**Background**

Parents buy moving toys that keep a small child following them across the floor. We need a crawling baby toy with sound: a baby on hands and knees in a hooded animal suit with round ears and a ball tail. It creeps forward while it plays a baby's voice and music. The suit is in two pastel colours, the tail is white, and face, hands and feet are skin-coloured. It is for children from 18 months, used indoors on hard floors.

The maker is a toy firm with its own toolroom, press shop, plastics and rubber moulding, sewing, decorating and electronics lines. Its suppliers cover castings, machined parts, wire goods, motors, textiles and packaging.

**Goals**

- Crawl forward at 10 mm/s or more, with a visible hands-and-knees gait.
- Run for at least 45 minutes on fresh cells.
- Start and stop with one switch, out of sight in normal play.
- Survive being held still or twisted while it runs.

**Constraints**

- 200,000 a year.
- At most 140 mm long, 100 mm wide and 140 mm high in any position of its gait.
- At most 200 g with cells.
- Power from two AAA cells (IEC R03, up to 10.5 mm across and 44.5 mm long), 3 V. The compartment opens only with a tool, its fastener stays with the cover, and polarity is marked. A cell put in backwards must do no harm.
- Anything a child can grip withstands a pull of 70 N, or 50 N if it is 6 mm across or less, and a torque of 0.34 N m. The back withstands a 70 N push.
- No moving joint may admit a 5 mm rod at any point of its travel.

**Design reasoning**

**Crawling without jointed limbs**

The brief asks for a gait that looks like crawling, yet every moving joint is a finger trap and every limb gets a 70 N pull. Driven shoulders and hips would mean four joints in the skin, four links, and a pivot to hold each pull. I make the arms part of the chest and the legs part of the trousers, and move only the waist. The hips swing about an upright axis, which carries one knee forward, and roll about a lengthwise axis, which lifts it. The lower knee and the opposite hand bear.

One crank can do both. An eccentric with 2.5 mm throw drives a rod, whose front end works a 15 mm arm fixed to the chest: asin(2.5/15) gives about 9.6° of swing each way. A slot in the rod moves a finger 11.5 mm below the roll axis by about 1.5 mm each way, for about 7° of roll. The knees stand 56 mm apart, so one is lifted some 7 mm above the other.

Ideally the lift peaks a quarter turn from the swing. I slant the slot 14° to the rod to get more roll, and accept that the peaks then lie only about 50° of crank apart.

A knee 28 mm to the side of the waist axis strides 28 × 0.34 rad = 9.5 mm. At two turns a second the ceiling without slip is 9.5 × 4 = 38 mm/s. I count on about half, and put soft TPE pads under the knees for grip.

The cells could lie beside the motor, but the trousers already hold a 20 by 25 mm can, the gears, the crank and the lever that rolls the hips. I lay the cells across the head, with speaker and board in front of them. Their weight there also helps to put about half of the toy's weight on the hands, which have to grip too.

**From 8,000 rpm to two turns a second**

I estimate 10 to 14 mN m at the crank to crawl. A small 3 V can motor gives 0.4 mN m comfortably at about 8,000 rpm, so 64 to 1 brings it to 125 rpm. One worm stage would save two gears, but at 35% efficiency it would ask 14/(64 × 0.35) = 0.63 mN m of the motor. Three spur stages at about 78% ask 0.28 mN m, and give 0.4 × 64 × 0.78 = 20 mN m. Each stage is 8 to 32 teeth, module 0.5, 10 mm between centres, so both compound gears are the same piece.

The motor stands upright in the gear case, with its front boss in the deck and its rear boss in the floor. The gears run on top of the deck under a stepped cover. Gears, crank, rod and swing lever are acetal, which runs greased on itself, on steel and on ABS without bushes.

**When a child fights it**

A clutch sits in the output gear's hub. A spring presses a ring's four ramps into notches. The spring gives 3.6 N/mm × 3.6 mm = 13 N fitted, and about 16 N as the ramps ride up. I expect slip near 33 mN m greased, and near 50 dry. The motor would stall at about 54 even on tired cells, so a greased clutch slips first. Dry, the two are too close to call. At slip the rod carries 33/2.5 = 13 N, so a twist of 13 N × 15 mm = 0.2 N m at the waist frees the hips.

Near dead centre the crank cannot give. Then 70 N at one foot is 70 × 26.5 = 1.86 N m at the waist and 1,860/15 = 124 N in the rod. The swing lever's 4 mm pin sees 124 × 1.55/6.28 = 31 MPa. A strut ties that pin to the nearest chest screw, and ribs in the case floor brace the crank shaft's boss and the nose that carries the lever. When forced further, the frame meets the chest's rim at about 12°. Pulled sideways, the foot has a 50 mm arm and puts 3,500/15 = 233 N in the rod, so the linkage has to be strengthened; a stop can't help when the pull is back toward the middle.

The same pull bends the roll lever. The foot lies 26.5 mm aside and 19.5 mm below the axis, so its rear journal takes 70 × 32.9 = 2.3 N m. At 7 mm across, a plain bar reaches 2,300/33.7 = 68 MPa, just over acetal's 65 or so. The journal's top already stands level with the deck's underside, so a thicker one would cut into the deck. Further forward, between motor and clutch, the lever's crossed webs are only 4.4 mm wide. There 0.68 of the moment is left, sideways and upright, and makes 0.68 × (1,855/13.4 + 1,365/39.4) = 118 MPa. So the roll lever is die-cast in aluminium, which yields at about 140 MPa and breaks at about 240; how it wears the ABS bearings and the rod's slot has to be tested. Pulled upward, the foot puts 1,855/11.5 = 161 N on the finger at the end of the roll. At 161 × 6/3 = 320 MPa it breaks, so it has to be thicker.

**Shells, colours and grips**

At 200,000 a year all plastic pieces are injection-moulded. Colours change at piece borders, so nothing needs painting. The shells are ABS, mostly 1.5 mm thick. Chest and trousers part along a seam over arm and flank, lean in 3° from it, and locate with a 0.8 mm lip. Bosses and ribs have 0.6° of draft.

The chest ends in a ball under the waistband, which reaches 4.3 mm past the ball's end. A flat joint would open at one side with every swing.

Hands, feet and ears are trapped between halves, so no glue holds a pull. Each hand sits on a square key from above and a peg from below. Each foot has an oval flange in its cuff, and each ear a T-shaped root. The tail has a screw from inside and two pegs 6.8 mm apart, which take 0.34/0.0068 = 50 N each in the torque test. The neck is oval, so the head cannot turn.

The crank shaft is cold-headed steel. Turning its 3.6 mm collar from bar would cut away about two thirds of the section elsewhere. Contacts are stamped from 0.4 mm nickel-plated steel.

**Cells, door and wires**

Shoulders in front of each plus contact leave a 4.2 mm gap. Only a cell's pip gets through, so a reversed cell makes no circuit. The door hooks in with two lugs 8 mm wide and 2 mm thick. At 35 N each, held only at their tips, their upright legs bend at 35 × 2.9/5.3 = 19 MPa. One M2 screw with an E-clip closes the door and stays in it.

The slide switch under the chest breaks the positive lead after a resettable fuse. The motor hangs straight on the switched rail, so it doesn't depend on the voice chip. Two switch wires and two motor wires end in one keyed plug, which passes through the neck. The motor pair crosses the waist within 15 mm of its axis, and a sleeve gripped by the deck holds it behind the crossing.

**Building it**

The body is built on its back. The rear head, with contacts, speaker and board, slides onto the neck. The trousers' upper half goes round the chest's ball, and the finished drive drops onto the bosses of both. Switch, hands and lower chest follow, then feet and lower trousers. The plug goes in, and ears and hood close the head. Bought parts are cells, motor, speaker, switch, connector, wire sleeve, pins, door hardware and 21 tapping screws in two lengths. Undoing them in reverse order reaches everything.

**Check against the brief**

- Size: met. About 126 mm long at full swing, 87 wide over the ears and 126 high, or 130 as the hips roll; the limits are 140, 100 and 140.
- Mass: not shown yet. A sum over the pieces gives 181 g of the 200 allowed, with some 7 g for the aluminium roll lever but without the board's components. A full toy has to be weighed.
- Speed and gait: to be tested; I expect 15 to 20 mm/s.
- Running time: to be tested. At 0.5 A and about 0.6 Ah it is 1.2 hours.
- Switch: met, under the chest.
- Sound: to be tested once the voice chip's circuit is on the board.
- Cells, tool, captive screw, polarity marks, reversed cell: met. A cell has 10.7 mm of room across, and at 44.5 mm long leaves its spring 3.6 mm.
- Held still or twisted: to be tested. By sum the clutch slips before the motor stalls, though with little to spare if it runs dry on tired cells. Near dead centre more than about 2 N m bends the linkage, and a sideways pull gives 3.5, so it must change.
- Pull of 70 N: missed by sum at the feet until the roll lever's finger is thickened and the swing linkage strengthened; to be tested at feet, hands, ears, tail and door, and with 50 N at the knee pads. Pulled backward at a foot, the roll lever bears 118 MPa by sum, and its aluminium yields at about 140.
- Torque of 0.34 N m: to be tested.
- Push of 70 N on the back: to be tested. The deck at the rear roll bearing has little to spare if the load lasts, so its creep has to be worked out.
- 5 mm rod at the waist: to be tested at both ends of swing and roll. At full swing the flanks move 27 × 0.17 = 4.6 mm, more than the overlap, so the gap left must be worked out first.
- Volume: every made piece suits 200,000 a year.

design.py (build123d, millimetres) builds the pieces and their assembly, and ends with product, the parts list, where each made piece names the folder of its shop programs. Its other words: bodies: what moves as one, the first standing still; joins: how the copies of a body hold; joints: a tree, each at 0 in the pose drawn; holds_by: the pair that keeps a setting, or hand, or load; flexible: thin and springy; loops: pins that close a linkage; couples: gears, screws, belts and cables; followers: pushed along until they touch; cables: drawn only; order: each copy with the way it comes from, and how far; show: about six seconds of the product at work; pushed: stays until it is moved on; yearly: how many are made in a year; spec: the ratings, loads, sizes and flows of such a product; turn: leaves its place by turning; drives: what moves each axis; balances: it walks, flies, swims or balances. Part 1 of 3:

FILE: design.py
"""Crawling baby toy with sound. It crawls toward +y; the waist axis stands at x = y = 0."""
import math
from functools import cache

from build123d import *


# Walls, ribs and draft of the mouldings
WALL = 1.5
RIB = 1.2
DRAFT = 0.6  # degrees, on bosses, wells and ribs
LEAN = 3  # degrees by which the body shells lean in from their seams
LIP_IN, LIP_H = 0.8, 0.8  # locating lip: its distance from the outside, and its height
PLAY = 0.1
SEAM = 0.05  # each shell stops this short of the seam, so that the screw bosses bear

# Tapping screws, ISO 7049 ST2.2
SCREW_D, SCREW_HEAD_D, SCREW_HEAD_H = 2.2, 4.2, 1.8
SHORT_SCREW, LONG_SCREW = 6.5, 9.5
PILOT_D, CLEAR_D, BOSS_D, WELL_D, TUBE_D = 1.8, 2.4, 4.4, 4.5, 6.9
EYE_D, EYE_RIM = 7.4, 1.5  # an eye of a lever, and the depth to which it takes its boss

# Body. A row is an upright section from the inner seam (x, y, z) to the outer seam (x, y, z),
# then five heights that pull its arch up and five that pull it down. Rows run from the middle out to the right cuff.
ARCH = (0, 0, 0.2, 0.5, 0.8, 1, 1)  # where the seams and the five heights stand, across the section
CHEST = [
    (0, 44, 28, 0, -27, 38, 15, 12.5, 11.5, 13.5, 16.5, 24.5, 28, 27.5, 24.5, 21.5),
    (7, 43.5, 27.5, 20, -20.5, 36.5, 16, 12.5, 11, 11.5, 13, 22, 26, 26, 24, 23),
    (12, 42, 26.5, 26, -3, 31.5, 15, 17.5, 14.5, 9.5, 5, 15.5, 20, 21, 17.5, 12),
    (16, 40.5, 25, 25, 12, 27.5, 12, 18, 19.5, 15, 9.5, 12, 15.5, 14.5, 12, 9.5),
    (18.5, 40.5, 22.5, 29, 19.5, 27, 12, 16.5, 17, 17.5, 17.5, 9.5, 16.5, 16.5, 8.5, 4),
    (20.5, 41, 19, 33, 26.5, 22.5, 10, 14.5, 17.5, 15.5, 9.5, 10.5, 14, 16.5, 15, 9.5),
    (22.5, 43.5, 14, 37.5, 33.5, 18, 9, 13, 14, 9.5, 4, 12, 13, 12.5, 10, 8.5),
    (24.5, 47.5, 7, 37, 40, 12.5, 8.5, 12, 13.5, 12.5, 12, 16, 17.5, 16.5, 11.5, 5.5),
    (28, 53, -1, 39, 47, -1, 7, 11, 13.5, 11, 5, 21, 21.5, 20.5, 17, 12.5)]
TROUSERS = [
    (0, -39.5, 24.5, 0, 21, 37, 27, 28.5, 25, 15, 4.5, 15.5, 26.5, 30, 26.5, 21),
    (4.5, -39.5, 24, 14.5, 17.5, 37, 26, 28, 24.5, 15, 4.5, 14, 25.5, 30, 27, 20.5),
    (8.5, -39.5, 23, 24.5, 7, 35.5, 24, 26, 24, 15, 6, 11.5, 23.5, 30, 28, 19.5),
    (12, -39.5, 22, 29, -5, 30, 22, 24, 24, 18, 9, 8.5, 19.5, 28.5, 27, 20),
    (15, -39.5, 20.5, 32.5, -12, 21.5, 22.5, 23.5, 25, 21.5, 10.5, 5, 16.5, 24, 23, 19.5),
    (17.5, -39.5, 17.5, 35.5, -18, 15.5, 25, 24, 24, 20.5, 8.5, 4.5, 17, 19, 16, 15.5),
    (19, -40, 14.5, 37, -26.5, 13, 22.5, 21, 19.5, 16.5, 6.5, 5.5, 15, 15.5, 12, 9.5),
    (19.5, -41.5, 13, 35.5, -31, 9, 10.5, 11, 12, 11.5, 5.5, 5.5, 11, 12.5, 10.5, 6),
    (19.5, -43, 12.5, 33.5, -43, 12.5, 5.5, 9, 10.5, 9, 5.5, 5.5, 9, 10.5, 9, 5.5)]
CHEST_END = -5  # the chest's ball ends here, under the waistband
WAIST_Y, WAIST_LOBES = -4.5, 8  # lobes on each shell
WAIST_FRILL = [(0, 0.1, 0.3), (0.9, 0.1, 1), (2, 0, 1.4), (3.1, -0.1, 1), (3.8, -0.4, 0.1)]  # along, out between lobes, out at a lobe
CUFF = [(0, 0.1, 0.2), (0.5, 0.2, 0.5), (1.1, 0.15, 0.55), (1.6, -0.15, 0.25), (2, -0.7, -0.5)]
WRIST_CUFF = [(0, 0.1, 0.15), (0.5, 0.1, 0.3), (1.1, 0.05, 0.4), (1.6, -0.25, 0.15), (2, -0.7, -0.5)]
CUFF_L = CUFF[-1][0]
ANKLE, ANKLE_BEADS = (26.5, -42, 12.5), 9
WRIST, WRIST_BEADS = (30, 43, 9.2), 6
ARM_YAW, ARM_PITCH = 29, 55
CHEST_SCREWS, SHOULDER_SCREWS = (11, 13), (16, 33)  # all four clamp the swing lever
KNEE_SCREWS, KNEE_Z = (22.5, -32), 24
KNEE, PAD_D, PAD_H, PAD_FLANGE, PAD_T = (28.2, -26), 5, 3.8, 8.6, 2  # grippy pads at the knees' lowest points, trapped by their flanges
PAD_POST, PAD_SQUEEZE = 7, 0.2  # a cross of ribs presses on each flange
MOTOR_RELIEF, RELIEF_WALL = (9, -18, 18, 20), 1  # middle and size of a thinner patch, where the trousers roll past the motor
WAIST_PEGS, PEG_Z, PEG_D = (28, -11.5), 26, 1.8
NECK_W, NECK_L, NECK_RIM, NECK_FLANGE, NECK_SLOPE = 18, 14, (2, 1.5), 3.4, 14  # an oval neck, so the head can't turn
SWITCH_Y, SWITCH_Z = 23, 8.7  # under the chest, its knob 1.8 proud
SWITCH_SEAT, SWITCH_WINDOW = 1.2, (11.4, 4.4)  # depth of its seat in the swing lever, and the way for its pins

# Hands, feet and tail
PALM_AT, PALM, PALM_RISE = (-2, 5.8, 4.35), (5.5, 8.6, 4), 0.2  # the hand rests on its heel, and rises toward the fingers
PALM_SKEW = -0.3  # the heel lies in line with the wrist, so that the lower cuff passes it
CUP_AT, CUP = (-2.5, 7.8, 0.8), (3.5, 3.4, 4.2)  # hollow of the palm
FINGERS = [(1.6, 10.8), (-0.8, 12.8), (-3.6, 13.4), (-6.4, 12.4)]  # tips, from the little finger in
FINGER_R, THUMB = 1.9, (-9.5, 6.5)  # thumb
STEM_D, STEM_L, STEM_BALL, STEM_CORE = 10.2, 7, 1.4, (5, 3.4, 1, 3)  # root of the hand
KEY, KEY_Z = (6, 6.4, 1.5), 8  # the root sits on a square key of the upper sleeve
WRIST_PEG, WRIST_PEG_TOP, WRIST_PEG_FLOOR = (0, -7.2), 15.5, 9.5  # a cored peg of the lower sleeve
WRIST_EYE_D, WRIST_EYE_Z = 8.2, 12.2  # the peg stands in a blind eye of the root, so that a pull can't part the sleeves
FOOT = [(-2.1, -5.9, 5.7, -7.3, 7.4), (-3.2, -6.3, 5.6, -7.7, 8.7), (-6, -5.8, 5.4, -8.3, 7.9), (-8.5, -4.9, 6.9, -8.5, 2.6),
        (-11.6, -7.8, 7.1, -8.3, 0.5), (-13.4, -6, 5.9, -8.2, -2.2), (-13.8, -4, 4, -7.3, -5.3)]  # y, x from, x to, z from, z to
TOES = [(-4.3, -13.8, -7, 2.1), (-1.2, -14.8, -6.7, 1.5), (1.1, -14.8, -6.4, 1.45), (3.1, -14, -6.1, 1.4), (4.9, -12.7, -5.8, 1.35)]
FOOT_NECK, FOOT_FLANGE, FOOT_FLANGE_L = (3.9, 5), (4.7, 5.8), 1.2  # half sizes of the root
FOOT_CORE = (2, 1.3, -2.3)  # half sizes and height of the hollow's far end
TAIL_AT, TAIL_R, TAIL_TILT, TAIL_SEAT = (0, -32.6, 52.6), 6.7, 38, 5.7
TAIL_FLOOR = 1.4  # under the tail screw's head
TAIL_KEYS, TAIL_KEY = 3.4, (2, 2.3)  # two pegs beside the screw take the 0.34 N m of the toy torque test

# Head: its own x is across, y up and z backward, from the middle of its seam
HEAD_AT = (0, 30, 70.5)
HEAD_W, HEAD_UP, HEAD_DOWN, HEAD_FULL = 40, 41.5, 27, (2, 2.9)  # half sizes; 2 is an ellipse, 3 is full
HEAD_BACK, BACK_FULL = 42, (2.55, 1.95)  # at the crown and at the nape
HEAD_FRONT, FRONT_FULL = 31, (2.5, 1.8)
NECK_SEAT, NECK_GRIP = -26.2, 2.2  # the flat under the head, and its floor's thickness
DOOR_W, DOOR_TOP, DOOR_BOTTOM, DOOR_CORNER, DOOR_GAP, LEDGE = 52.8, 23, -16.6, 1.5, 0.15, 0.9
TAB_W, TAB_Y, TAB_Z, TAB_T, NAIL_NOTCH = 7.5, 26.7, 28.6, 3.5, 1.6
TAB_FLOOR, CLIP_ROOM, NUT_Z = 1.3, 1, 26.7  # under the door screw's head, room for its clip in the shell, and the top of its nut
DOOR_LIP, DOOR_RELIEF = 0.7, 0.6  # behind a lip the door's top edge stands back, so that its corners swing clear
SLOTS, SLOT_W, SLOT_PITCH, SLOT_BLEND = (12.4, 20.4, 12.4), 2.1, 5, 0.4
WELL_BLEND = 0.3
LUG_X, LUG_W, LUG_Z, LUG_L, LUG_T = 9.5, 8, 25.6, 2, 2
TOP_WELLS, TOP_WELL_Z = (19.5, 28.6), 4.3
LOW_WELLS, LOW_WELL_Z = (18, -12.3), 2  # under the door
BAY_Y, BAY_FLOOR, BAY_STEP, CELL_PITCH, CELL_Z, SOUND_D = 4, 13.5, 19.5, 16.6, 18.8, 22
CELL_D, CELL_L, CELL_BAY = 10.3, 44.3, 10.8  # IEC R03 (AAA): 43.3 to 44.5 long, its pip 3.8 across at most and 0.8 high at least
CONTACT_X, CONTACT_W, CONTACT_H, CONTACT_T = 24.7, 9, 9.6, 0.4
BUTTON_D, BUTTON_H, COLLAR_H = 3, 0.5, 0.7  # a plate's button meets plus; its collar holds the spring for minus
SHOULDER_T, PLUS_GAP, MINUS_GAP = 1.2, 4.2, 5  # shoulders hold the plates upright; at plus only the pip passes between them
COIL_D, COIL_WIRE, COIL_TURNS, COIL_FREE = 3.8, 0.45, 4, 6  # it lands on the 4.3 flat of minus with 3.4 to 6.7 N, and is still elastic when solid
SIGN, SIGN_X = (5, 1.1, 0.3), 18.5  # length, stroke and depth of the polarity signs in the bay's floor
TAG_W, TAG_L, TAG_ANGLE = 2.6, 4.5, 55  # a contact's tag passes through the bay's floor, is bent aside, and is soldered at its free end
BOARD_AT, BOARD_W, BOARD_L, BOARD_T, BOARD_HOLES, BOARD_CORNER = (20, 7, 4), 20, 28, 1.2, 10.5, 1
WIRE_D, WIRE_HOLES = 0.9, {"supply": [(4.4, 12), (8, 12)], "speaker": [(-4.4, 12), (-8, 12)]}
SOCKET_X, SOCKET, PLUG, PLUG_Z, PLUG_GRIP, PLUG_PITCH = 6.3, (5, 12, 6.6), (3.6, 9.8, 6.8), 1.8, 0.04, 2  # JST PH
FACE_W, FACE_H, FACE_Z, FACE_DEPTH, FACE_FULL = 27, 20, -14, 18, (3.2, 3.2)
FACE_SCREWS, FACE_WALL, FACE_LEDGE = [(-19, 6), (19, 6), (0, -13)], 1.2, 3
EYES, EYE_R, NOSE_Y, NOSE_R, MOUTH_Y, MOUTH_R = (11, 3), 6, -3, 2.8, -4, 7
EAR_AT, EAR_TILT, EAR_SEAT, EAR_SEAT_R = (27.2, 39.9), 36, 7.2, 40.8
EAR_W, EAR_H, EAR_BACK, EAR_FRONT, EAR_SCREW, EAR_SCREW_Z = 16.8, 15.3, 9.8, 8, 9.3, 2.8
EAR_WALL, EAR_LIP_IN = 2, 1.05
ROOT_W, ROOT_L, ROOT_HEAD, ROOT_T, ROOT_NOTCH = 8, 2.3, (12, 3), 2.5, (-13.8, 2.9)  # T-shaped root of the ear
ROOT_RIBS, ROOT_PINCH = 5.4, 0.04  # ribs in both head shells pinch the root

# Bought units, to their catalogue sizes
MOTOR_D, MOTOR_FLATS, MOTOR_L, MOTOR_CAP, MOTOR_BOSS, MOTOR_BOSS_H, MOTOR_SHAFT_L, MOTOR_TABS = 20.1, 15.1, 25, 5, 6.1, 1.6, 9, (2.5, 21.5)
MOTOR_HEEL, MOTOR_HEEL_H = 10, 2  # the boss on the end cap
SPEAKER_D, SPEAKER_H, SPEAKER_RIM, SPEAKER_GASKET, SPEAKER_TRAY, SPEAKER_FLOOR, SPEAKER_CUP, SPEAKER_VENT = 28, 5, 2, 0.6, 2.6, 22, 13.5, 2.2
SWITCH_L, SWITCH_W, SWITCH_H, SWITCH_KNOB, SWITCH_TRAVEL, SWITCH_PITCH = 12.7, 6.9, 8, (4, 3, 4), 4, 4.7
NUT_D, NUT_H = 3, 3  # heat-set brass nut, M2
DOOR_SCREW_L, DOOR_SHANK_L = 8, 4.4  # captive M2 screw with the head of ISO 7045
CLIP_D, CLIP_T, CLIP_GAP, GROOVE_D, GROOVE_W = 4, 0.4, 1.3, 1.5, 0.45  # DIN 6799 1.5

# Drive, in the frame's own coordinates
MODULE, PINION_TEETH, WHEEL_TEETH, SHIFT, BACKLASH = 0.5, 8, 32, 0.3, 0.05
RATIO = WHEEL_TEETH // PINION_TEETH
MOTOR_AT, FIRST_AT, SECOND_AT, CRANK_AT = (13, -18), (3, -18), (-5, -12), (-11, -20)  # 10 apart: 8 to 32 teeth, three times
SHAFT_D, RUN_D, TIGHT_D, SLIP_D, IDLER_L, CRANK_SHAFT_L = 2, 2.1, 1.94, 2.02, 8, 24
WHEEL_T, GEAR_STEP, PINION_L = 1.8, 2.2, 3.4
PINION_OVER = 0.5  # a compound gear's pinion reaches this far below the wheel that it drives, which so clears its seat
CASE_Z, NOSE_Z, DECK_Z, DECK_T = 11.5, 15.5, 35.5, 1.3
DECK_TOP, CASE_BOSS_Z = DECK_Z + DECK_T, DECK_Z - 9
GEAR_Z = DECK_TOP + 0.3
MOTOR_Z, MOTOR_FLOAT = DECK_Z + 0.2, 0.2  # the can's front, and the room over it for a long can
CASE_R, CASE_BACK, CASE_FRONT, NOSE_FRONT, BEARING_T, GEAR_ROOM = 11, -29.5, -9, -4, 2.2, 8.8
CASE_SCREWS = [(6.8, -6.5), (11.2, -28.2), (-21.9, -14.8)]
STOP_ANGLE, STOP_X = 12, (-24.8, -22.2)  # when the hips are forced to this swing, a rib on the left screw boss lies flat on the chest's rim
WIRE_CLIP, CLIP_MOUTH, SLEEVE_D, SLEEVE_L = (12.8, -6.5), 1.5, 2.6, 7  # a keyhole in the deck grips the sleeve on the motor's wires
ROLL_Z, ROLL_D, REAR_ROLL_D, FINGER_AT, FINGER_D, BAR_Y, BAR_T = 32, 4, 7, (-13, -8), 3, -33.5, 3
SPINE_W, SPINE_TOP, SPINE_LOW = (2.2, 4.8, 6.5), (2.3, 3), (2.3, 4.5)  # the roll lever's cross of webs, from its axis; front to rear
POST_D, JOURNAL_D, SWING_ARM, SWING_PIN_D, SWING_T = 5.6, 4, 15, 4, 2.5
NOSE_T, FORK_W, FORK_RIB, BAR_W, PIN_OVERRUN = 2.8, 6, 2, 4, 2
NOSE_D, NOSE_WEDGE = 8, (6, 2.1)  # the nose's ring, and the width and leg of the wedge under its root
SPOKE_ANGLE, SPOKE_L, NOSE_RIB_X = 50, 13.4, 1  # ribs on the case's floor take the rod's force when the hips are forced and the crank can't give
THROW, ECCENTRIC_D, ROD_L, ROD_Z, ROD_T, ROD_W, SLOT_ANGLE, SLOT_RUN = 2.5, 10.6, 20.3, 19.2, 2.5, 7.4, 14, (-0.9, 5.3)
ROD_BLEND = 4  # radius between the rod's big end and its shank
SWING_Z = ROD_Z + ROD_T + 0.3
CRANK_Z, CRANK_FLANGE_D, SHAFT_COLLAR, SHELF_D, SWING_ARM_W, LUG_D = ROD_Z + 0.3, 17, (3.6, 0.8), 14.4, 5, 5.4
CLUTCH_FACE, CLUTCH_D, DOG_W, DOG_T = 32.7, 14.4, 3.2, 1.6
RAMPS, RAMP_H, RAMP_LAND = 4, 0.7, 6  # land: degrees to each side of a crest; the ramps rise at 30 degrees
SPRING_Z, SPRING_FREE, SPRING_D, SPRING_WIRE, SPRING_COILS, HUB_D = 23.2, 11.6, 5.8, 0.7, 5, 6
SPRING_L, SPIGOT_D, SPIGOT_L = CLUTCH_FACE - WALL - SPRING_Z, SPRING_D - 2 * SPRING_WIRE - 0.3, 2.5
SWING = 8


def tan(degrees):
    return math.tan(math.radians(degrees))


def polar(radius, degrees):
    return Vector(radius, 0).rotate(Axis.Z, degrees)


def heading(a, b):
    return math.degrees(math.atan2((b - a).Y, (b - a).X))


def pair(x, *rest):
    return [(-x, *rest), (x, *rest)]


def post(at, z0, z1, d):
    """A boss, pin or hole along z: d across at z0, and widening with the draft toward z1."""
    return Solid.make_cone(d / 2, d / 2 + abs(z1 - z0) * tan(DRAFT), abs(z1 - z0), Plane((at[0], at[1], z0), z_dir=(0, 0, z1 - z0)))


def rod(at, z0, z1, d):
    """A plain round seat or journal along z."""
    return Solid.make_cylinder(d / 2, abs(z1 - z0), Plane((at[0], at[1], min(z0, z1))))


def block(x0, x1, y0, y1, z0, z1):
    return Solid.make_box(abs(x1 - x0), abs(y1 - y0), abs(z1 - z0), Plane((min(x0, x1), min(y0, y1), min(z0, z1))))


def prism(face, z0, z1):
    return Solid.extrude(face.moved(Pos(0, 0, z0)), (0, 0, z1 - z0))


def drafted(face, z0, z1, angle=DRAFT):
    """The face at z0, extruded to z1 and narrowing with the draft."""
    return Solid.extrude_taper(face.moved(Pos(0, 0, z0)), (0, 0, z1 - z0), angle)


def rib(x0, x1, y0, y1, z0, z1):
    """A rib or slot of this size at z0, which narrows toward z1."""
    return drafted(Face.make_rect(abs(x1 - x0), abs(y1 - y0), Plane(((x0 + x1) / 2, (y0 + y1) / 2, 0))), z0, z1)


def lead_in(at, z, way, d, size=0.3):
    """The chamfer at the mouth of a hole that runs from z along way."""
    return Solid.make_cone(d / 2 + 2 * size, d / 2 - size, 3 * size, Plane((at[0], at[1], z - way * size), z_dir=(0, 0, way)))


def pilot(at, mouth, floor):
    """The cored hole for a tapping screw."""
    return post(at, floor, mouth, PILOT_D - 2 * abs(floor - mouth) * tan(DRAFT)).fuse(lead_in(at, mouth, math.copysign(1, floor - mouth), PILOT_D))


def well(at, seat, mouth):
    """A screw's well, with the hole through its floor."""
    return post(at, seat, mouth, WELL_D).fuse(rod(at, (seat + mouth) / 2, seat - math.copysign(WALL + 0.5, mouth - seat), CLEAR_D))


def eye_seat(at, z):
    """The seat in a lever's eye for a boss that ends at z, with its lead-in."""
    return rod(at, z, z + 2 * EYE_RIM, BOSS_D + 2 * PLAY).fuse(lead_in(at, z + EYE_RIM, -1, BOSS_D + 2 * PLAY, 0.4))


def mouths(part, places, reach):
    """The edges in which holes at these places meet a curved skin."""
    skin = part.faces().filter_by(GeomType.BSPLINE).sort_by(SortBy.AREA)[-1]
    return [edge for edge in skin.edges() if any(all(math.dist(tuple(edge @ t)[:2], at) < reach for t in (0, 0.5, 1)) for at in places)]


def capsule(a, b, r):
    """A finger: a round bar from a to b with ball ends."""
    a, b = Vector(a), Vector(b)
    long, k = (b - a).length, r * math.sqrt(0.5)
    side = Wire([Edge.make_three_point_arc((0, 0, -r), (k, 0, -k), (r, 0, 0)), Edge.make_line((r, 0, 0), (r, 0, long)),
                 Edge.make_three_point_arc((r, 0, long), (k, 0, long + k), (0, 0, long + r)), Edge.make_line((0, 0, long + r), (0, 0, -r))])
    return Solid.revolve(Face(side), 360, Axis.Z).moved(Plane(a, z_dir=b - a).location)


# Lofted shells of the chest and the trousers

def blend(rows, s):
    """The row at s on the smooth curve that the rows pull along; s = 0 is the first row."""
    ends = [[2 * a - b for a, b in zip(rows[0], rows[1])], *rows, [2 * a - b for a, b in zip(rows[-1], rows[-2])]]
    i = max(min(int(s), len(rows) - 2), 0)
    t = s - i
    weights = ((1 - t) ** 3, 3 * t ** 3 - 6 * t * t + 4, -3 * t ** 3 + 3 * t * t + 3 * t + 1, t ** 3)
    return [sum(w * row[k] for w, row in zip(weights, ends[i:i + 4])) / 6 for k in range(len(rows[0]))]


def arch(row, side):
    """The arch of a section above (side 1) or below (-1) its seams."""
    a, b = Vector(*row[:3]), Vector(*row[3:6])
    heights = [0, *(row[6:11] if side > 0 else row[11:]), 0]
    span = math.hypot((b - a).X, (b - a).Y)
    across = [ARCH[0], heights[1] * tan(LEAN) / span, *ARCH[2:5], 1 - heights[5] * tan(LEAN) / span, ARCH[6]]
    return Edge.make_bezier(*[a + (b - a) * u + Vector(0, 0, side * (h + SEAM)) for u, h in zip(across, heights)])


def sections(rows, side):
    """From cuff to cuff: each arch, and along it the points with the step that leads 1 mm into the wall."""
    rows = [(-r[0], r[1], r[2], -r[3], *r[4:]) for r in rows[:0:-1]] + rows
    for s in [k / 3 for k in range(3 * len(rows) - 2)]:
        curve, next_curve = (arch(blend(rows, s + ds), side) for ds in (0, 0.01))
        level = curve @ 1 - curve @ 0
        level = Vector(level.X, level.Y, 0).normalized()
        marks = []
        for t in (0, 0.12, 0.2, 0.3, 0.4, 0.5, 0.6, 0.7, 0.8, 0.88, 1):
            point, along = curve.position_at(t), curve.tangent_at(t)
            inward = level * (1 - 2 * t) if t in (0, 1) else (level * along.Z - Vector(0, 0, along.dot(level))) * side
            normal = along.cross(next_curve.position_at(t) - point).normalized()
            square = normal.dot(inward)  # where the section meets the wall at a slant, the step leaves its plane
            aside = normal * math.copysign(max(1 - abs(square) / 0.6, 0), square) * (0 < t < 1 and 0 < s < len(rows) - 1)
            marks.append((point, inward / max(abs(square), 0.6 if 0 < t < 1 else 0.5) + aside))
        yield curve, marks


def inner_arch(marks, inset, first, last):
    return Edge.make_spline([first, *(p + step * inset for p, step in marks[1:-1]), last], parameters=[0, 0.12, 0.2, 0.3, 0.4, 0.5, 0.6, 0.7, 0.8, 0.88, 1])


def lines(*points):
    return [Edge.make_line(p, q) for p, q in zip(points, points[1:])]


def shell(rows, side):
    """A half shell: the upper one has a lip, the lower one a rebate."""
    wires, down = [], Vector(0, 0, -1)
    for curve, marks in sections(rows, side):
        rims = []
        for (p, step), t in ((marks[0], 0), (marks[-1], 1)):
            if side > 0:
                rims.append([p, p + step * LIP_IN, p + step * (LIP_IN + 0.05) + down * LIP_H, p + step * WALL + down * LIP_H, p + step * WALL])
            else:
                tuck = (curve.position_at(abs(t - LIP_H / curve.length)) - p).dot(step.normalized()) / step.length
                rims.append([p, p + step * (LIP_IN - PLAY), p + step * (LIP_IN - 0.05) + down * (LIP_H + PLAY), p + step * (WALL + tuck) + down * (LIP_H + PLAY)])
        wires.append(Wire([curve, *lines(*rims[1]), inner_arch(marks, WALL, rims[0][-1], rims[1][-1]), *lines(*rims[0][::-1])]))
    return Solid.make_loft(wires)


def room(rows, side, inset=WALL / 2):
    """All that lies inside a half shell's skin by inset, and on past its seams: bosses are trimmed to it."""
    wires, past = [], Vector(0, 0, -15 * side)
    for _, marks in sections(rows, side):
        a, b = (p + step * inset for p, step in (marks[0], marks[-1]))
        wires.append(Wire([inner_arch(marks, inset, a, b), *lines(b, b + past, a + past, a)]))
    return Solid.make_loft(wires)


def past(plane, size):
    """A block that stands on the plane."""
    return Solid.make_box(size, size, size, Plane(plane.from_local_coords((-size / 2, -size / 2, 0)), plane.x_dir, plane.z_dir))


def frill(body, plane, lobes, profile, inset, lean=0):
    """A scalloped band that grows from the outer edge in which a shell ends on that plane. A lobe is centred on each seam,
    and the band's free end leans by lean degrees."""
    ends = [f for f in body.faces().filter_by(GeomType.PLANE) if abs(plane.to_local_coords(f.center()).Z) < 1e-3]
    end = min(ends, key=lambda f: (f.center() - plane.origin).length)
    edge = max(end.edges(), key=lambda e: e.length)
    chord = (edge @ 1 - edge @ 0).normalized()
    turn = math.copysign(1, edge.tangent_at(0.5).cross(plane.z_dir).dot(edge @ 0.5 - plane.origin))

    def at(t, out, along):
        way = chord * (2 * t - 1) if t in (0, 1) else edge.tangent_at(t).cross(plane.z_dir) * turn
        point = edge @ t + way * out
        return point + plane.z_dir * along * (1 - (point - edge @ 0).Z * tan(lean) / profile[-1][0])

    wires = []
    for along, valley, crest in profile:
        arcs = []
        for k in range(lobes + 1):
            lo, hi = max(k - 0.5, 0), min(k + 0.5, lobes)
            arcs.append(Edge.make_three_point_arc(*[at(u / lobes, crest - (crest - valley) * 4 * (u - k) ** 2, along) for u in (lo, (lo + hi) / 2, hi)]))
        bore = Edge.make_spline([at(k / 10, -inset, along) for k in range(11)])
        wires.append(Wire([*arcs, Edge.make_line(arcs[-1] @ 1, bore @ 1), bore, Edge.make_line(bore @ 0, arcs[0] @ 0)]))
    return Solid.make_loft(wires)


def arm_way(hand):
    return Vector(0, 1, 0).rotate(Axis.X, -ARM_PITCH).rotate(Axis.Z, -hand * ARM_YAW)


def wrist_plane(hand, along=-CUFF_L / 2):
    return Plane(Vector(hand * WRIST[0], *WRIST[1:]) + arm_way(hand) * along, polar(1, -hand * ARM_YAW), arm_way(hand))


def ankle_plane(foot):
    return Plane((foot * ANKLE[0], *ANKLE[1:]), (1, 0, 0), (0, -1, 0))


WAIST_PLANE = Plane((0, WAIST_Y, ROLL_Z), (1, 0, 0), (0, 1, 0))
NECK_Z = HEAD_AT[2] + NECK_SEAT
HANDS = [Location((hand * WRIST[0], WRIST[1], 0), (0, 0, -hand * ARM_YAW)) for hand in (-1, 1)]
WRIST_PLANE = Plane((0, 0, WRIST[2]), (1, 0, 0), Vector(0, 1, 0).rotate(Axis.X, -ARM_PITCH))  # in a hand's own coordinates
CHEST_WELLS = pair(*CHEST_SCREWS) + pair(*SHOULDER_SCREWS)
TAIL_PLANE = Plane(TAIL_AT, (1, 0, 0), Vector(0, 0, 1).rotate(Axis.X, TAIL_TILT))


def chest_half(side):
    """Shell with its cuffs, open toward the waist."""
    body = shell(CHEST, side).cut(past(Plane((0, CHEST_END, ROLL_Z), z_dir=(0, -1, 0)), 100), *[past(wrist_plane(hand), 36) for hand in (-1, 1)])
    cuffs = [frill(body, wrist_plane(hand), WRIST_BEADS, WRIST_CUFF, WALL + 0.2) for hand in (-1, 1)]
    return body.fuse(*cuffs)


def trouser_half(side):
    """Shell with its waistband and cuffs."""
    body = shell(TROUSERS, side).cut(past(WAIST_PLANE, 100), past(Plane((0, ANKLE[1], ANKLE[2]), z_dir=(0, -1, 0)), 100))
    cuffs = [frill(body, ankle_plane(foot), ANKLE_BEADS, CUFF, 4, side * DRAFT) for foot in (-1, 1)]
    body = body.fuse(frill(body, WAIST_PLANE, WAIST_LOBES, WAIST_FRILL, WALL - 0.15, side * DRAFT), *cuffs)
    for (wide, high), z0, z1 in ((FOOT_NECK, -1, CUFF_L + 1), (FOOT_FLANGE, -FOOT_FLANGE_L - 2 * PLAY, PLAY)):  # seats for the feet
        seat = Rot(-side * DRAFT, 0, 0) * prism(Face(Wire(Edge.make_ellipse(wide + PLAY, high + PLAY))), z0, z1)
        body = body.cut(*[seat.moved(ankle_plane(foot).location) for foot in (-1, 1)])
    return body


def neck_outline(wide=0.0, long=None):
    with BuildSketch() as outline:
        SlotOverall(NECK_W + 2 * wide, NECK_L + 2 * (wide if long is None else long))
    return outline.face()


def hand_key(out=0.0, z=KEY_Z, angle=DRAFT):
    """The upright key that a hand sits on, in the hand's coordinates. It widens toward the top by angle."""
    ends = []
    for up, grown in ((z, out), (30, out + (30 - z) * tan(angle))):
        with BuildSketch(Plane.XY.offset(up)) as outline:
            RectangleRounded(KEY[0] + 2 * grown, KEY[1] + 2 * grown, max(KEY[2] + grown, 0.6))
        ends.append(outline.sketch.face().outer_wire())
    return Solid.make_loft(ends, ruled=True)


def stem_room(out):
    return Solid.make_cylinder(STEM_D / 2 + out, 40, WRIST_PLANE.offset(-25))


def make_upper_chest():
    flange = NECK_Z + NECK_GRIP + PLAY
    inside = room(CHEST, 1)
    with BuildPart() as chest:
        add(chest_half(1))
        with Locations((0, HEAD_AT[1])):
            add(drafted(neck_outline(NECK_RIM[0] + 0.6, NECK_RIM[1] + 0.6), NECK_Z - 8, NECK_Z - PLAY / 2).cut(inside.moved(Pos(0, -HEAD_AT[1]))))  # collar
            add(prism(neck_outline(), NECK_Z - 1, flange + NECK_FLANGE))
            slope = Plane((0, 0, flange), (1, 0, 0), Vector(0, 0, -1).rotate(Axis.X, -NECK_SLOPE))  # the back of the head slides down this way
            add(prism(neck_outline(*NECK_RIM), flange, flange + NECK_FLANGE).cut(past(slope, 40)))
            add(drafted(neck_outline(-WALL + 0.1), NECK_Z - 10, flange + NECK_FLANGE + 1), mode=Mode.SUBTRACT)  # way for the wires
        eyes = SWING_Z + SWING_T
        key = hand_key().cut(hand_key(-RIB, KEY_Z - 1, -DRAFT) & stem_room(0.2))
        add(Compound([*[post(at, eyes, 55, BOSS_D) for at in CHEST_WELLS], *[key.moved(place) for place in HANDS]]) & inside)
        add([pilot(at, eyes, eyes + 13) for at in CHEST_WELLS], mode=Mode.SUBTRACT)
    return chest.part


SWITCH_SLOT = (SWITCH_KNOB[0] + SWITCH_TRAVEL + 1, SWITCH_KNOB[1] + 1)


def make_lower_chest():
    x, y = SWITCH_L / 2 + PLAY, SWITCH_W / 2 + PLAY
    with BuildPart() as chest:
        add(chest_half(-1))
        tubes = [post(at, SWING_Z, 0, TUBE_D) for at in CHEST_WELLS]
        peg = post(WRIST_PEG, WRIST_PEG_TOP, 2, BOSS_D)
        peg = peg.chamfer(0.4, None, peg.edges().group_by(Axis.Z)[-1]).cut(post(WRIST_PEG, WRIST_PEG_FLOOR, WRIST_PEG_TOP, PILOT_D))
        add(Compound([*tubes, *[peg.moved(place) for place in HANDS], rib(-x - RIB - 0.2, x + RIB + 0.2, SWITCH_Y - y - RIB - 0.2, SWITCH_Y + y + RIB + 0.2, 0, SWITCH_Z + 5)]) & room(CHEST, -1))
        add([well(at, SWING_Z - WALL, -1) for at in CHEST_WELLS], mode=Mode.SUBTRACT)
        add(rib(-x - 0.06, x + 0.06, SWITCH_Y - y - 0.06, SWITCH_Y + y + 0.06, SWITCH_Z + 6, SWITCH_Z), mode=Mode.SUBTRACT)  # the switch's pocket
        add(drafted(Face.make_rect(2 * x + 1.2, 2 * y + 1.2, Plane((0, SWITCH_Y, 0))), SWITCH_Z + 5.1, SWITCH_Z + 4.1, 35), mode=Mode.SUBTRACT)  # its lead-in
        add(rib(-SWITCH_SLOT[0] / 2 - 0.1, SWITCH_SLOT[0] / 2 + 0.1, SWITCH_Y - SWITCH_SLOT[1] / 2 - 0.1, SWITCH_Y + SWITCH_SLOT[1] / 2 + 0.1, 0, SWITCH_Z + 1), mode=Mode.SUBTRACT)
    return chest.part


def tail_hole(x, wide):
    """A square hole along the tail's axis, which a straight pull can form."""
    return block(x - wide / 2, x + wide / 2, -CLEAR_D / 2, CLEAR_D / 2, -TAIL_SEAT - TAIL_FLOOR - 1, 2 - TAIL_SEAT).moved(TAIL_PLANE.location)


def pad_post(at):
    x, y = at
    top, grown = 45, 0.35
    half, thick = PAD_POST / 2 + grown, RIB / 2 + grown
    ribs = [rib(x - a, x + a, y - b, y + b, top, PAD_H + PAD_T - PAD_SQUEEZE) for a, b in ((half, thick), (thick, half))]
    return ribs[0].fuse(ribs[1])


def make_upper_trousers():
    with BuildPart() as trousers:
        add(trouser_half(1))
        pad = Solid.make_cone(5.4, 4.6 - TAIL_FLOOR, TAIL_FLOOR + 0.8, Plane(TAIL_PLANE.from_local_coords((0, 0, -TAIL_SEAT + 0.8)), z_dir=-TAIL_PLANE.z_dir))
        bosses = [*[post(at, KNEE_Z + BAR_T, 50, BOSS_D) for at in pair(*KNEE_SCREWS)], *[post(at, PEG_Z, 50, 3.4) for at in pair(*WAIST_PEGS)]]
        add(Compound([pad, *bosses, *[pad_post(at) for at in pair(*KNEE)]]) & room(TROUSERS, 1))
        add([post(at, PEG_Z - 2.5, PEG_Z + 1, PEG_D - 0.05) for at in pair(*WAIST_PEGS)])
        add([pilot(at, KNEE_Z + BAR_T, KNEE_Z + BAR_T + 5.5) for at in pair(*KNEE_SCREWS)], mode=Mode.SUBTRACT)
        add(Solid.make_cone(3.8, 5.8, 2, TAIL_PLANE.offset(-TAIL_SEAT)), mode=Mode.SUBTRACT)  # the tail's seat
        add([tail_hole(0, CLEAR_D), *[tail_hole(x, TAIL_KEY[0] + 2 * PLAY) for x in (-TAIL_KEYS, TAIL_KEYS)]], mode=Mode.SUBTRACT)
    return trousers.part


def make_lower_trousers():
    with BuildPart() as trousers:
        add(trouser_half(-1))
        add(Compound([*[post(at, KNEE_Z, -1, TUBE_D) for at in pair(*KNEE_SCREWS)], *[post(at, PEG_Z - PLAY, 0, 3.8) for at in pair(*WAIST_PEGS)]]) & room(TROUSERS, -1))
        add(Compound([post(at, PAD_H, -1, PAD_FLANGE + 1) for at in pair(*KNEE)]) & room(TROUSERS, -1))
        add([well(at, KNEE_Z - WALL, -1) for at in pair(*KNEE_SCREWS)], mode=Mode.SUBTRACT)
        add([post(at, PEG_Z - 5, PEG_Z, PEG_D).fuse(lead_in(at, PEG_Z - PLAY, -1, PEG_D + PLAY)) for at in pair(*WAIST_PEGS)], mode=Mode.SUBTRACT)
        add([rod(at, -1, PAD_H + 1, PAD_D - PLAY).fuse(rod(at, PAD_H, PAD_H + PAD_T, PAD_FLANGE + 2 * PLAY), lead_in(at, PAD_H, -1, PAD_D)) for at in pair(*KNEE)], mode=Mode.SUBTRACT)
        with BuildSketch(mode=Mode.PRIVATE) as patch:
            with Locations(MOTOR_RELIEF[:2]):
                RectangleRounded(*MOTOR_RELIEF[2:], 4)
        add(prism(patch.face(), 0, CASE_Z) & room(TROUSERS, -1, RELIEF_WALL), mode=Mode.SUBTRACT)
    return trousers.part


def make_knee_pad():
    """It goes in from inside; its flange is squeezed between the two trouser shells."""
    with BuildPart() as pad:
        with BuildSketch(Plane.XZ) as side:
            Polygon((0, 0), (PAD_D / 2, 0), (PAD_D / 2, PAD_H), (PAD_FLANGE / 2, PAD_H), (PAD_FLANGE / 2, PAD_H + PAD_T), (0, PAD_H + PAD_T), align=None)
            fillet(side.vertices().group_by(Axis.Y)[0].sort_by(Axis.X)[-1], 0.8)
        revolve(axis=Axis.Z)
    return pad.part


def egg(at, size, rise=0.0, skew=0.0):
    """An ellipsoid with these half sizes, sheared so that it rises and moves sideways along y."""
    ball = Solid.make_sphere(1).rotate(Axis.X, 90)
    return ball.transform_geometry(Matrix([[size[0], skew * size[1], 0, at[0]], [0, size[1], 0, at[1]], [0, rise * size[1], size[2], at[2]], [0, 0, 0, 1]]))


def on_palm(x, y):
    return x, y, PALM_AT[2] + PALM_RISE * (y - PALM_AT[1])


def make_right_hand():
    """Its origin is on the floor under the wrist, with the fingers toward +y."""
    wrist = WRIST_PLANE
    with BuildPart() as hand:
        add(egg(PALM_AT, PALM, PALM_RISE, PALM_SKEW))
        for x, y in FINGERS:
            add(capsule(on_palm(PALM_AT[0] + 0.75 * (x - PALM_AT[0]), PALM_AT[1]), on_palm(x, y), FINGER_R))
        add(capsule(on_palm(PALM_AT[0] - 2, PALM_AT[1] - 2), on_palm(*THUMB), FINGER_R))
        add(past(Plane(wrist.offset(CUFF_L / 2 + PLAY).origin, z_dir=-wrist.z_dir), 40), mode=Mode.SUBTRACT)
        add(capsule(wrist.offset(-STEM_L).origin, wrist.offset(STEM_BALL).origin, STEM_D / 2).cut(past(Plane(wrist.offset(-STEM_L).origin, z_dir=-wrist.z_dir), 20)))
        with BuildSketch(Plane.XY.offset(WRIST_EYE_Z)):  # the eye for the lower sleeve's peg
            with Locations(WRIST_PEG):
                Circle(WRIST_EYE_D / 2)
                Rectangle(WRIST_EYE_D, -WRIST_PEG[1] - KEY[1] / 2 + 1, align=(Align.CENTER, Align.MIN))
        extrude(amount=WRIST_PEG_TOP + WALL - WRIST_EYE_Z, taper=DRAFT)
        with BuildSketch(Plane.XY.offset(STEM_CORE[3])):  # the wrist is cored from above, inside the sleeve
            with Locations((0, STEM_CORE[2])):
                SlotOverall(*STEM_CORE[:2])
        extrude(amount=16, taper=-DRAFT, mode=Mode.SUBTRACT)
        add([egg(CUP_AT, CUP), hand_key(PLAY), post(WRIST_PEG, WRIST_PEG_TOP + PLAY, 0, BOSS_D + 2 * PLAY)], mode=Mode.SUBTRACT)
    return hand.part


def make_left_hand():
    return mirror(make_right_hand(), Plane.YZ)


def oval_wire(y, x0, x1, z0, z1):
    """A full oval across y, as two arches."""
    high = [(z1 - z0) / 2 * k for k in (0.65, 1.05, 1.15, 1.05, 0.65)]
    row = (x0, y, (z0 + z1) / 2, x1, y, (z0 + z1) / 2, *high, *high)
    return Wire([arch(row, side).moved(Pos(0, 0, -side * SEAM)) for side in (1, -1)])


def make_right_foot():
    """Its origin is where the trouser leg meets its cuff."""
    with BuildPart() as foot:
        add(Solid.make_loft([oval_wire(*blend(FOOT, k / 2)) for k in range(2 * len(FOOT) - 1)]))
        for x, y, z, r in TOES:
            add(capsule((0.9 * x, y + 2.2, z + 0.4), (x, y, z), r))
        with BuildSketch(Plane.XZ.offset(-PLAY)):
            Ellipse(*FOOT_NECK)
        extrude(amount=CUFF_L + 1)
        with BuildSketch(Plane.XZ.offset(-PLAY)):
            Ellipse(*FOOT_FLANGE)
        extrude(amount=-FOOT_FLANGE_L)
        with BuildSketch(Plane.XZ.offset(-2)):  # cored from the ankle
            Ellipse(FOOT_NECK[0] - 1, FOOT_NECK[1] - 1)
        with BuildSketch(Plane.XZ.offset(9.5)):
            with Locations((0, FOOT_CORE[2])):
                Ellipse(*FOOT_CORE[:2])
        loft(mode=Mode.SUBTRACT)
    return foot.part


def make_left_foot():
    return mirror(make_right_foot(), Plane.YZ)


def make_tail():
    """A faceted ball, cored from its seat, and keyed to the trousers by two pegs."""
    rings = [(-60, 9), (-40, 12), (-20, 14), (0, 15), (20, 14), (40, 12), (58, 8), (75, 4), (90, 1)]  # latitude, corners
    corners = [Vector(TAIL_R + 0.1, 0, 0).rotate(Axis.Y, -up).rotate(Axis.Z, 360 * (k + i / 2) / count) for i, (up, count) in enumerate(rings) for k in range(count)]
    with BuildPart() as tail:
        ConvexPolyhedron(corners, align=Align.NONE)
        split(bisect_by=Plane.XY.offset(-TAIL_SEAT))
        add(post((0, 0), 1.5, -TAIL_R, 6.3).cut(post((0, 0), -TAIL_R, 3, BOSS_D)), mode=Mode.SUBTRACT)
        add(rib(-TAIL_KEYS, TAIL_KEYS, -RIB / 2 - PLAY, RIB / 2 + PLAY, 2, -TAIL_SEAT))
        for x in (-TAIL_KEYS, TAIL_KEYS):
            peg = block(x - TAIL_KEY[0] / 2, x + TAIL_KEY[0] / 2, -TAIL_KEY[1] / 2, TAIL_KEY[1] / 2, -TAIL_SEAT - TAIL_FLOOR - 0.3, 1.2 - TAIL_SEAT)
            add([peg.chamfer(0.3, None, peg.edges().group_by(Axis.Z)[0]), rib(x - TAIL_KEY[0] / 2, x + TAIL_KEY[0] / 2, -TAIL_KEY[1] / 2 - PLAY, TAIL_KEY[1] / 2 + PLAY, 2, 1.2 - TAIL_SEAT)])
        add(pilot((0, 0), -TAIL_SEAT, 3.3), mode=Mode.SUBTRACT)
    return tail.part


# Head

def dome(wide, up, down, deep, outline, full, rim=0.0):
    """Half an egg on z = 0 that rises to z = deep, or hangs if deep is negative, and is carried on by rim past z = 0.
    outline: how full it is above and below its widest line; full: how full its profile is at the top and at the bottom."""
    def point(u, v):
        k = 2 / (1 + u * u + v * v)
        x, y, z = k * u, k * v, k - 1
        n = outline[y < 0]
        r = (abs(x) ** n + abs(y) ** n) ** (1 / n)
        m = (full[0] + full[1]) / 2 + (full[0] - full[1]) / 2 * (y / r if r else 0)
        size = (r ** m + abs(z) ** m) ** (1 / m)
        lean = 1 - z / size * abs(deep) * tan(DRAFT) / wide
        return Vector(x * wide * lean, y * (down if y < 0 else up) * lean, z * deep) / size

    steps = [k / 12 for k in range(-17, 18)]
    skin = Face.make_surface_from_array_of_points([[point(u, v) for u in steps] for v in steps], tol=wide / 5000, min_deg=3, max_deg=3)
    blank = block(-wide - 5, wide + 5, -down - 5, up + 5, -math.copysign(rim, deep), deep + math.copysign(5, deep))
    return min(blank.split(skin, Keep.ALL), key=lambda s: s.bounding_box().size.X)


@cache
def head_back(inset=0.0, rim=0.0):
    return dome(HEAD_W - inset, HEAD_UP - inset, HEAD_DOWN - inset, HEAD_BACK - inset, HEAD_FULL, BACK_FULL, rim)


@cache
def head_front(inset=0.0, rim=0.0):
    return dome(HEAD_W - inset, HEAD_UP - inset, HEAD_DOWN - inset, inset - HEAD_FRONT, HEAD_FULL, FRONT_FULL, rim)


def rim_of(half):
    return half.faces().filter_by(GeomType.PLANE)[0]


def rebate(half):
    """The step inside a rear shell's rim; half is the dome that gives its outline."""
    return Solid.extrude(rim_of(half).moved(Pos(0, 0, -1)), (0, 0, 1 + LIP_H + PLAY))


def round_lip(half):
    """What is cut from a front shell's rim to leave its lip."""
    return block(-60, 60, -60, 60, 0, 2 * LIP_H).cut(Solid.extrude(rim_of(half).moved(Pos(0, 0, -1)), (0, 0, 4)))


EARS = [Location((side * EAR_AT[0], EAR_AT[1], 0), (0, 0, -side * EAR_TILT)) for side in (-1, 1)]


def neck_seat(way, inside):
    """The floor that the neck's flange holds, in the half that lies toward way."""
    top, rise = NECK_SEAT + NECK_GRIP, 9 * tan(NECK_SLOPE if way > 0 else DRAFT)
    steps = ((0, 12.8, top), (9, 12.9, top + rise), (25, 13.1, top + rise + 0.2))
    return Solid.make_loft([Wire.make_polygon([(x, y, way * z) for x, y in ((-wide, -30), (wide, -30), (wide, high), (-wide, high))]) for z, wide, high in steps], ruled=True) & inside


def neck_hole(out):
    return prism(neck_outline(out), 0, 12).moved(Location((0, NECK_SEAT + 5, 0), (90, 0, 0)))


def ear_notches():
    return [block(-ROOT_W / 2 - PLAY, ROOT_W / 2 + PLAY, -EAR_SEAT - 3.2, 1, -ROOT_T, ROOT_T).moved(place) for place in EARS]


def ear_ribs(way):
    """Ribs that pinch the head of each ear's root, in the half that lies toward way."""
    half, low = RIB / 2 + 0.2, -EAR_SEAT - ROOT_L - ROOT_HEAD[1]
    return Compound([rib(x - half, x + half, low, -EAR_SEAT, 25 * way, (ROOT_T - ROOT_PINCH) * way).moved(place) for place in EARS for x in (-ROOT_RIBS, ROOT_RIBS)])

def head_openings(way):
    """The flat under the head, the neck's hole and the notches for the ears."""
    flat = Solid.extrude(Face(Wire.make_polygon([(-30, NECK_SEAT - 2 * tan(DRAFT), -2 * way), (-30, NECK_SEAT + 20 * tan(DRAFT), 20 * way), (-30, -40, 20 * way), (-30, -40, -2 * way)])), (60, 0, 0))
    return [flat, neck_hole(PLAY), *ear_notches()]


def door_outline(out=0.0):
    with BuildSketch() as outline:
        with Locations((0, (DOOR_TOP + DOOR_BOTTOM) / 2)):
            Rectangle(DOOR_W + 2 * out, DOOR_TOP - DOOR_BOTTOM + 2 * out)
        chamfer(outline.vertices(), DOOR_CORNER + out * 0.6)
    return outline.face()


def tab_outline(out=0.0, longer=0.0):
    with BuildSketch() as outline:
        with Locations((0, TAB_Y + longer)):
            Circle(TAB_W / 2 + out)
            Rectangle(TAB_W + 2 * out, TAB_Y + longer - DOOR_TOP + LEDGE + 0.2 + out, align=(Align.CENTER, Align.MAX))
    return outline.face()


CELL_YS = (BAY_Y + CELL_PITCH / 2, BAY_Y - CELL_PITCH / 2)
PLUS_ENDS = (-1, 1)  # the end of the bay at which each cell has its pip
CONTACT_SEATS = [(-1, CELL_YS[0], CONTACT_W + PLAY), (-1, CELL_YS[1], CONTACT_W + PLAY), (1, BAY_Y, CONTACT_W + CELL_PITCH + PLAY)]  # end, middle, width
POLES = [(end, y, end == plus) for y, plus in zip(CELL_YS, PLUS_ENDS) for end in (-1, 1)]  # end, middle, is it plus
PLATE_X = CONTACT_X - CONTACT_T
PIP_X = PLATE_X - BUTTON_H
COIL_L = PLATE_X + PIP_X - CELL_L
BOARD_SCREWS = [(BOARD_AT[0], BOARD_AT[1] + side * BOARD_HOLES) for side in (-1, 1)]
BAY_BACK = BAY_FLOOR - WALL
SPEAKER_Z = BAY_BACK - 1


def lug_windows():
    """The room for the door's lugs, under their flat ledges."""
    return [rib(x - LUG_W / 2 - 0.6, x + LUG_W / 2 + 0.6, DOOR_BOTTOM - 3, DOOR_BOTTOM + LEDGE + 1.1, BAY_BACK - 1, LUG_Z) for x in (-LUG_X, LUG_X)]


def contact_seat(end, y, wide):
    """Shoulders in front of a plate and a rib behind each pole, over the plate's whole height."""
    low, top, back = BAY_FLOOR - 0.5, BAY_FLOOR + CONTACT_H, PLATE_X - PLAY / 2
    poles = sorted((at, PLUS_GAP if plus else MINUS_GAP) for side, at, plus in POLES if side == end and abs(at - y) < wide / 2)
    edges = [y - wide / 2 - RIB, *[at + side * gap / 2 for at, gap in poles for side in (-1, 1)], y + wide / 2 + RIB]
    shoulders = [rib(end * (back - SHOULDER_T), end * back, y0, y1, low, top) for y0, y1 in zip(edges[::2], edges[1::2])]
    sides = [rib(end * (back - SHOULDER_T), end * DOOR_W / 2, y + side * wide / 2, y + side * (wide / 2 + RIB), low, top) for side in (-1, 1)]
    return [*shoulders, *sides, *[rib(end * CONTACT_X, end * DOOR_W / 2, at - RIB / 2, at + RIB / 2, low, top) for at, _ in poles]]


def make_rear_head():
    inside, recess = head_back(WALL / 2), drafted(door_outline(0.25), 45, 15)
    with BuildPart() as head:
        add(head_back())
        add([head_back(WALL, 1), rebate(head_back(LIP_IN - PLAY))], mode=Mode.SUBTRACT)
        bay = [drafted(door_outline(0.65), 45, BAY_BACK), drafted(door_outline(1.2), 45, BAY_STEP)]  # its wall is thicker round the door's recess
        add([wall.cut(*lug_windows()) & inside for wall in bay])
        add(Compound([rib(x - LUG_W / 2 - RIB, x + LUG_W / 2 + RIB, DOOR_BOTTOM - 4, DOOR_BOTTOM, 40, LUG_Z) for x in (-LUG_X, LUG_X)]) & inside)  # ledges for the door's lugs
        add(drafted(tab_outline(RIB + 0.3, NAIL_NOTCH), 45, TAB_Z - WALL) & inside)
        add(post((0, TAB_Y), NUT_Z - NUT_H, TAB_Z - 1, 7))
        add(ear_ribs(1) & inside)
        add([post(at, TOP_WELL_Z - WALL, 40, TUBE_D) & inside for at in pair(*TOP_WELLS)])
        add([post(at, LOW_WELL_Z - WALL, BAY_FLOOR, TUBE_D) for at in pair(*LOW_WELLS)])
        add([post(at, BOARD_AT[2] + BOARD_T, BAY_FLOOR - 0.5, BOSS_D) for at in BOARD_SCREWS])
        add(neck_seat(1, head_back(WALL / 3)))
        with BuildSketch(Plane.XY.offset(BAY_BACK)):  # the speaker's ring seat
            with Locations((0, BAY_Y)):
                Circle(SPEAKER_D / 2 + PLAY + RIB)
                Circle(SPEAKER_D / 2 - SPEAKER_RIM, mode=Mode.SUBTRACT)
        extrude(amount=-2.8)
        add(rod((0, BAY_Y), 0, SPEAKER_Z, SPEAKER_D + 2 * PLAY), mode=Mode.SUBTRACT)
        add(recess.cut(head_back(WALL + DOOR_GAP)), mode=Mode.SUBTRACT)  # the door's recess
        add((recess & block(-40, 40, -40, DOOR_BOTTOM + 7, 0, 50)).cut(head_back(WALL + 1.3)), mode=Mode.SUBTRACT)  # deeper where the door swings
        add(drafted(door_outline(-LEDGE + 0.15), 45, BAY_FLOOR), mode=Mode.SUBTRACT)
        add(drafted(tab_outline(DOOR_GAP + 0.15, NAIL_NOTCH), 45, TAB_Z), mode=Mode.SUBTRACT)
        for y in CELL_YS:  # guides for the cells
            for end in (-1, 1):
                add([rib(end * (SOUND_D / 2 + 0.2), end * 14.5, y + side * CELL_BAY / 2, y + side * (CELL_BAY / 2 + 1.25), BAY_FLOOR - 0.5, CELL_Z + 1) for side in (-1, 1)])
        add([recess & rib(x - LUG_W / 2 - 0.6, x + LUG_W / 2 + 0.6, DOOR_BOTTOM - 3, DOOR_BOTTOM + 3, 40, LUG_Z) for x in (-LUG_X, LUG_X)], mode=Mode.SUBTRACT)  # notches for the lugs
        add([piece for seat in CONTACT_SEATS for piece in contact_seat(*seat)])
        add([block(end * (CONTACT_X - RIB), end * CONTACT_X, y - TAG_W / 2 - PLAY, y + TAG_W / 2 + PLAY, BAY_BACK - 0.5, BAY_FLOOR + 1) for end, y, _ in POLES], mode=Mode.SUBTRACT)  # slots for the tags
        with BuildSketch(Plane.XY.offset(BAY_FLOOR)):  # plus and minus, as toy standards ask
            for end, y, plus in POLES:
                with Locations((end * SIGN_X, y)):
                    Rectangle(SIGN[0], SIGN[1])
                    if plus:
                        Rectangle(SIGN[1], SIGN[0])
        extrude(amount=-SIGN[2], mode=Mode.SUBTRACT)
        with BuildSketch(Plane.XY.offset(BAY_BACK - 0.5)):  # sound passes between and beside the cells
            with Locations((0, BAY_Y)):
                Circle(SOUND_D / 2)
                with GridLocations(SOUND_D / 4, 0, 3, 1):
                    Rectangle(RIB, SOUND_D + 2, mode=Mode.SUBTRACT)
        extrude(amount=WALL + 1, mode=Mode.SUBTRACT)
        add([*[well(at, TOP_WELL_Z, 40) for at in pair(*TOP_WELLS)], *[well(at, LOW_WELL_Z, BAY_FLOOR + 1) for at in pair(*LOW_WELLS)]], mode=Mode.SUBTRACT)
        add([pilot(at, BOARD_AT[2] + BOARD_T, BAY_BACK) for at in BOARD_SCREWS], mode=Mode.SUBTRACT)
        add([rod((0, TAB_Y), 20, TAB_Z + 1, CLEAR_D), rod((0, TAB_Y), TAB_Z - CLIP_ROOM, TAB_Z + 1, WELL_D + 0.5), rod((0, TAB_Y), 20, NUT_Z, NUT_D)], mode=Mode.SUBTRACT)
        fillet(mouths(head.part, pair(*TOP_WELLS), WELL_D), WELL_BLEND)
        add(head_openings(1), mode=Mode.SUBTRACT)
    return head.part


def face_outline(out, z):
    return Wire(Edge.make_ellipse(FACE_W + out, FACE_H + out, Plane.XY.offset(z)))


def make_hood():
    inside = head_front(WALL / 2)
    with BuildPart() as hood:
        add(head_front(0, LIP_H))
        add([head_front(WALL, 2), round_lip(head_front(LIP_IN))], mode=Mode.SUBTRACT)
        add(Solid.make_loft([face_outline(WALL, FACE_Z + WALL), face_outline(WALL + 0.4, -35)]) & inside)  # the well that the face sits in
        add([post(at, TOP_WELL_Z - WALL, -30, BOSS_D) & head_front(WALL / 2, 4) for at in pair(*TOP_WELLS)])
        add([post(at, LOW_WELL_Z - WALL, FACE_Z + 1, BOSS_D) for at in pair(*LOW_WELLS)])
        add([neck_seat(-1, inside), ear_ribs(-1) & inside])
        add(Solid.make_loft([face_outline(0, FACE_Z), face_outline(0.4, -35)]), mode=Mode.SUBTRACT)
        with BuildSketch(Plane.XY.offset(FACE_Z)):  # the well's floor is a ledge, with a lug for each screw
            Ellipse(FACE_W - FACE_LEDGE, FACE_H - FACE_LEDGE)
            for x, y in FACE_SCREWS + pair(*LOW_WELLS):
                SlotCenterPoint((1.3 * x, 1.3 * y), (x, y), TUBE_D, mode=Mode.SUBTRACT)
            with Locations(*FACE_SCREWS):
                Circle(CLEAR_D / 2)
        extrude(amount=WALL, mode=Mode.SUBTRACT)
        add([pilot(at, TOP_WELL_Z - WALL, -9) for at in pair(*TOP_WELLS)], mode=Mode.SUBTRACT)
        add([pilot(at, LOW_WELL_Z - WALL, FACE_Z + WALL) for at in pair(*LOW_WELLS)], mode=Mode.SUBTRACT)
        add([*head_openings(-1), block(-13.3, 13.3, -30, -20, 0, 2 * LIP_H)], mode=Mode.SUBTRACT)
    return hood.part


def face_dome(inset=0.0, rim=0.0):
    wide, high = FACE_W - DOOR_GAP - inset, FACE_H - DOOR_GAP - inset
    return dome(wide, high, high, inset - FACE_DEPTH, (2, 2), FACE_FULL, rim)


def make_face_plate():
    # Eyes and nose stand in relief, and the mouth is a groove
    with BuildPart() as face:
        add(face_dome())
        with Locations(*pair(*EYES, EYE_R - FACE_DEPTH - 0.5)):
            Sphere(EYE_R, rotation=(90, 0, 0))
        with Locations((0, NOSE_Y, 1 - FACE_DEPTH)):
            Sphere(NOSE_R, rotation=(90, 0, 0))
        add(face_dome(FACE_WALL, 1), mode=Mode.SUBTRACT)
        with BuildSketch(mode=Mode.PRIVATE) as mouth:
            SlotArc(Edge.make_circle(MOUTH_R, Plane((0, MOUTH_Y, 0)), 225, 315), 1.6)
        add(prism(mouth.face(), -10, -25).cut(face_dome(0.4)), mode=Mode.SUBTRACT)
        add(Compound([post(at, 0, -FACE_DEPTH, BOSS_D) for at in FACE_SCREWS]) & face_dome(FACE_WALL / 2, 1))
        add([pilot(at, 0, -12.5) for at in FACE_SCREWS], mode=Mode.SUBTRACT)
    return face.part


def make_door():
    edge = DOOR_BOTTOM + DOOR_GAP
    inside = head_back(WALL / 2)
    with BuildPart() as door:
        add(prism(door_outline(-DOOR_GAP), 15, 45).cut(head_back(WALL)))
        corners = prism(door_outline(1), 15, 45).cut(prism(door_outline(-DOOR_GAP - DOOR_RELIEF), 14, 46), block(-40, 40, -40, DOOR_TOP - DOOR_CORNER - 1, 0, 50))
        add(corners & head_back(DOOR_LIP), mode=Mode.SUBTRACT)
        add(drafted(tab_outline(0.1), 45, TAB_Z))
        add(head_back(), mode=Mode.INTERSECT)
        for x in (-18, 18):  # ribs that keep the cells in
            add(rib(x - 0.75, x + 0.75, CELL_YS[1] - 3, CELL_YS[0] + 3, 42, CELL_Z + CELL_D / 2 + 0.3) & inside)
        for x in (-LUG_X, LUG_X):  # lugs that hook under the shell's ledges
            ends = [Wire.make_rect(LUG_W + 2 * out, LUG_T, Plane((x, edge - 0.13 + LUG_T / 2 + out, z))) for z, out in ((LUG_Z - LUG_T, 0), (37, 0.15))]
            add(Solid.make_loft(ends, ruled=True) & inside)
            toe = block(x - LUG_W / 2, x + LUG_W / 2, edge - LUG_L, edge + LUG_T / 2, LUG_Z - LUG_T, LUG_Z)
            add(toe.chamfer(0.4, None, toe.edges().filter_by(Axis.X).group_by(Axis.Y)[0]))
        add(post((0, TAB_Y), TAB_Z + TAB_T, 45, WELL_D), mode=Mode.SUBTRACT)
        add([rod((0, TAB_Y), TAB_Z - 1, 40, 2.2), rod((0, TAB_Y), TAB_Z - 1, TAB_Z + TAB_T - TAB_FLOOR, WELL_D)], mode=Mode.SUBTRACT)  # the clip rides up in here as the screw is undone
        with BuildSketch(Plane.XY.offset(36)):
            for k, long in enumerate(SLOTS):
                with Locations((0, BAY_Y + (k - 1) * SLOT_PITCH)):
                    SlotOverall(long, SLOT_W)
        extrude(amount=8, mode=Mode.SUBTRACT)
        fillet(mouths(door.part, [(0, BAY_Y)], max(SLOTS) / 2 + 1), SLOT_BLEND)
    return door.part


def ear_dome(way, inset=0.0, rim=0.0):
    """Half an ear, cut off where it sits on the head."""
    half = dome(EAR_W - inset, EAR_H - inset, EAR_H - inset, way * ((EAR_BACK if way > 0 else EAR_FRONT) - inset), (2, 2), (2, 2), rim)
    return half.cut(post((0, -EAR_SEAT - EAR_SEAT_R), -3 * way, 12 * way, 2 * (EAR_SEAT_R + inset)))


def ear_root(way):
    with BuildSketch() as root:
        with Locations((0, -EAR_SEAT + 0.8)):
            Rectangle(ROOT_W, ROOT_L + 1, align=(Align.CENTER, Align.MAX))
        with Locations((0, -EAR_SEAT - ROOT_L)):
            Rectangle(*ROOT_HEAD, align=(Align.CENTER, Align.MAX))
        with Locations((0, ROOT_NOTCH[0])):  # it clears the hood's screw boss
            Circle(ROOT_NOTCH[1], mode=Mode.SUBTRACT)
    return prism(root.face(), 0, way * ROOT_T)
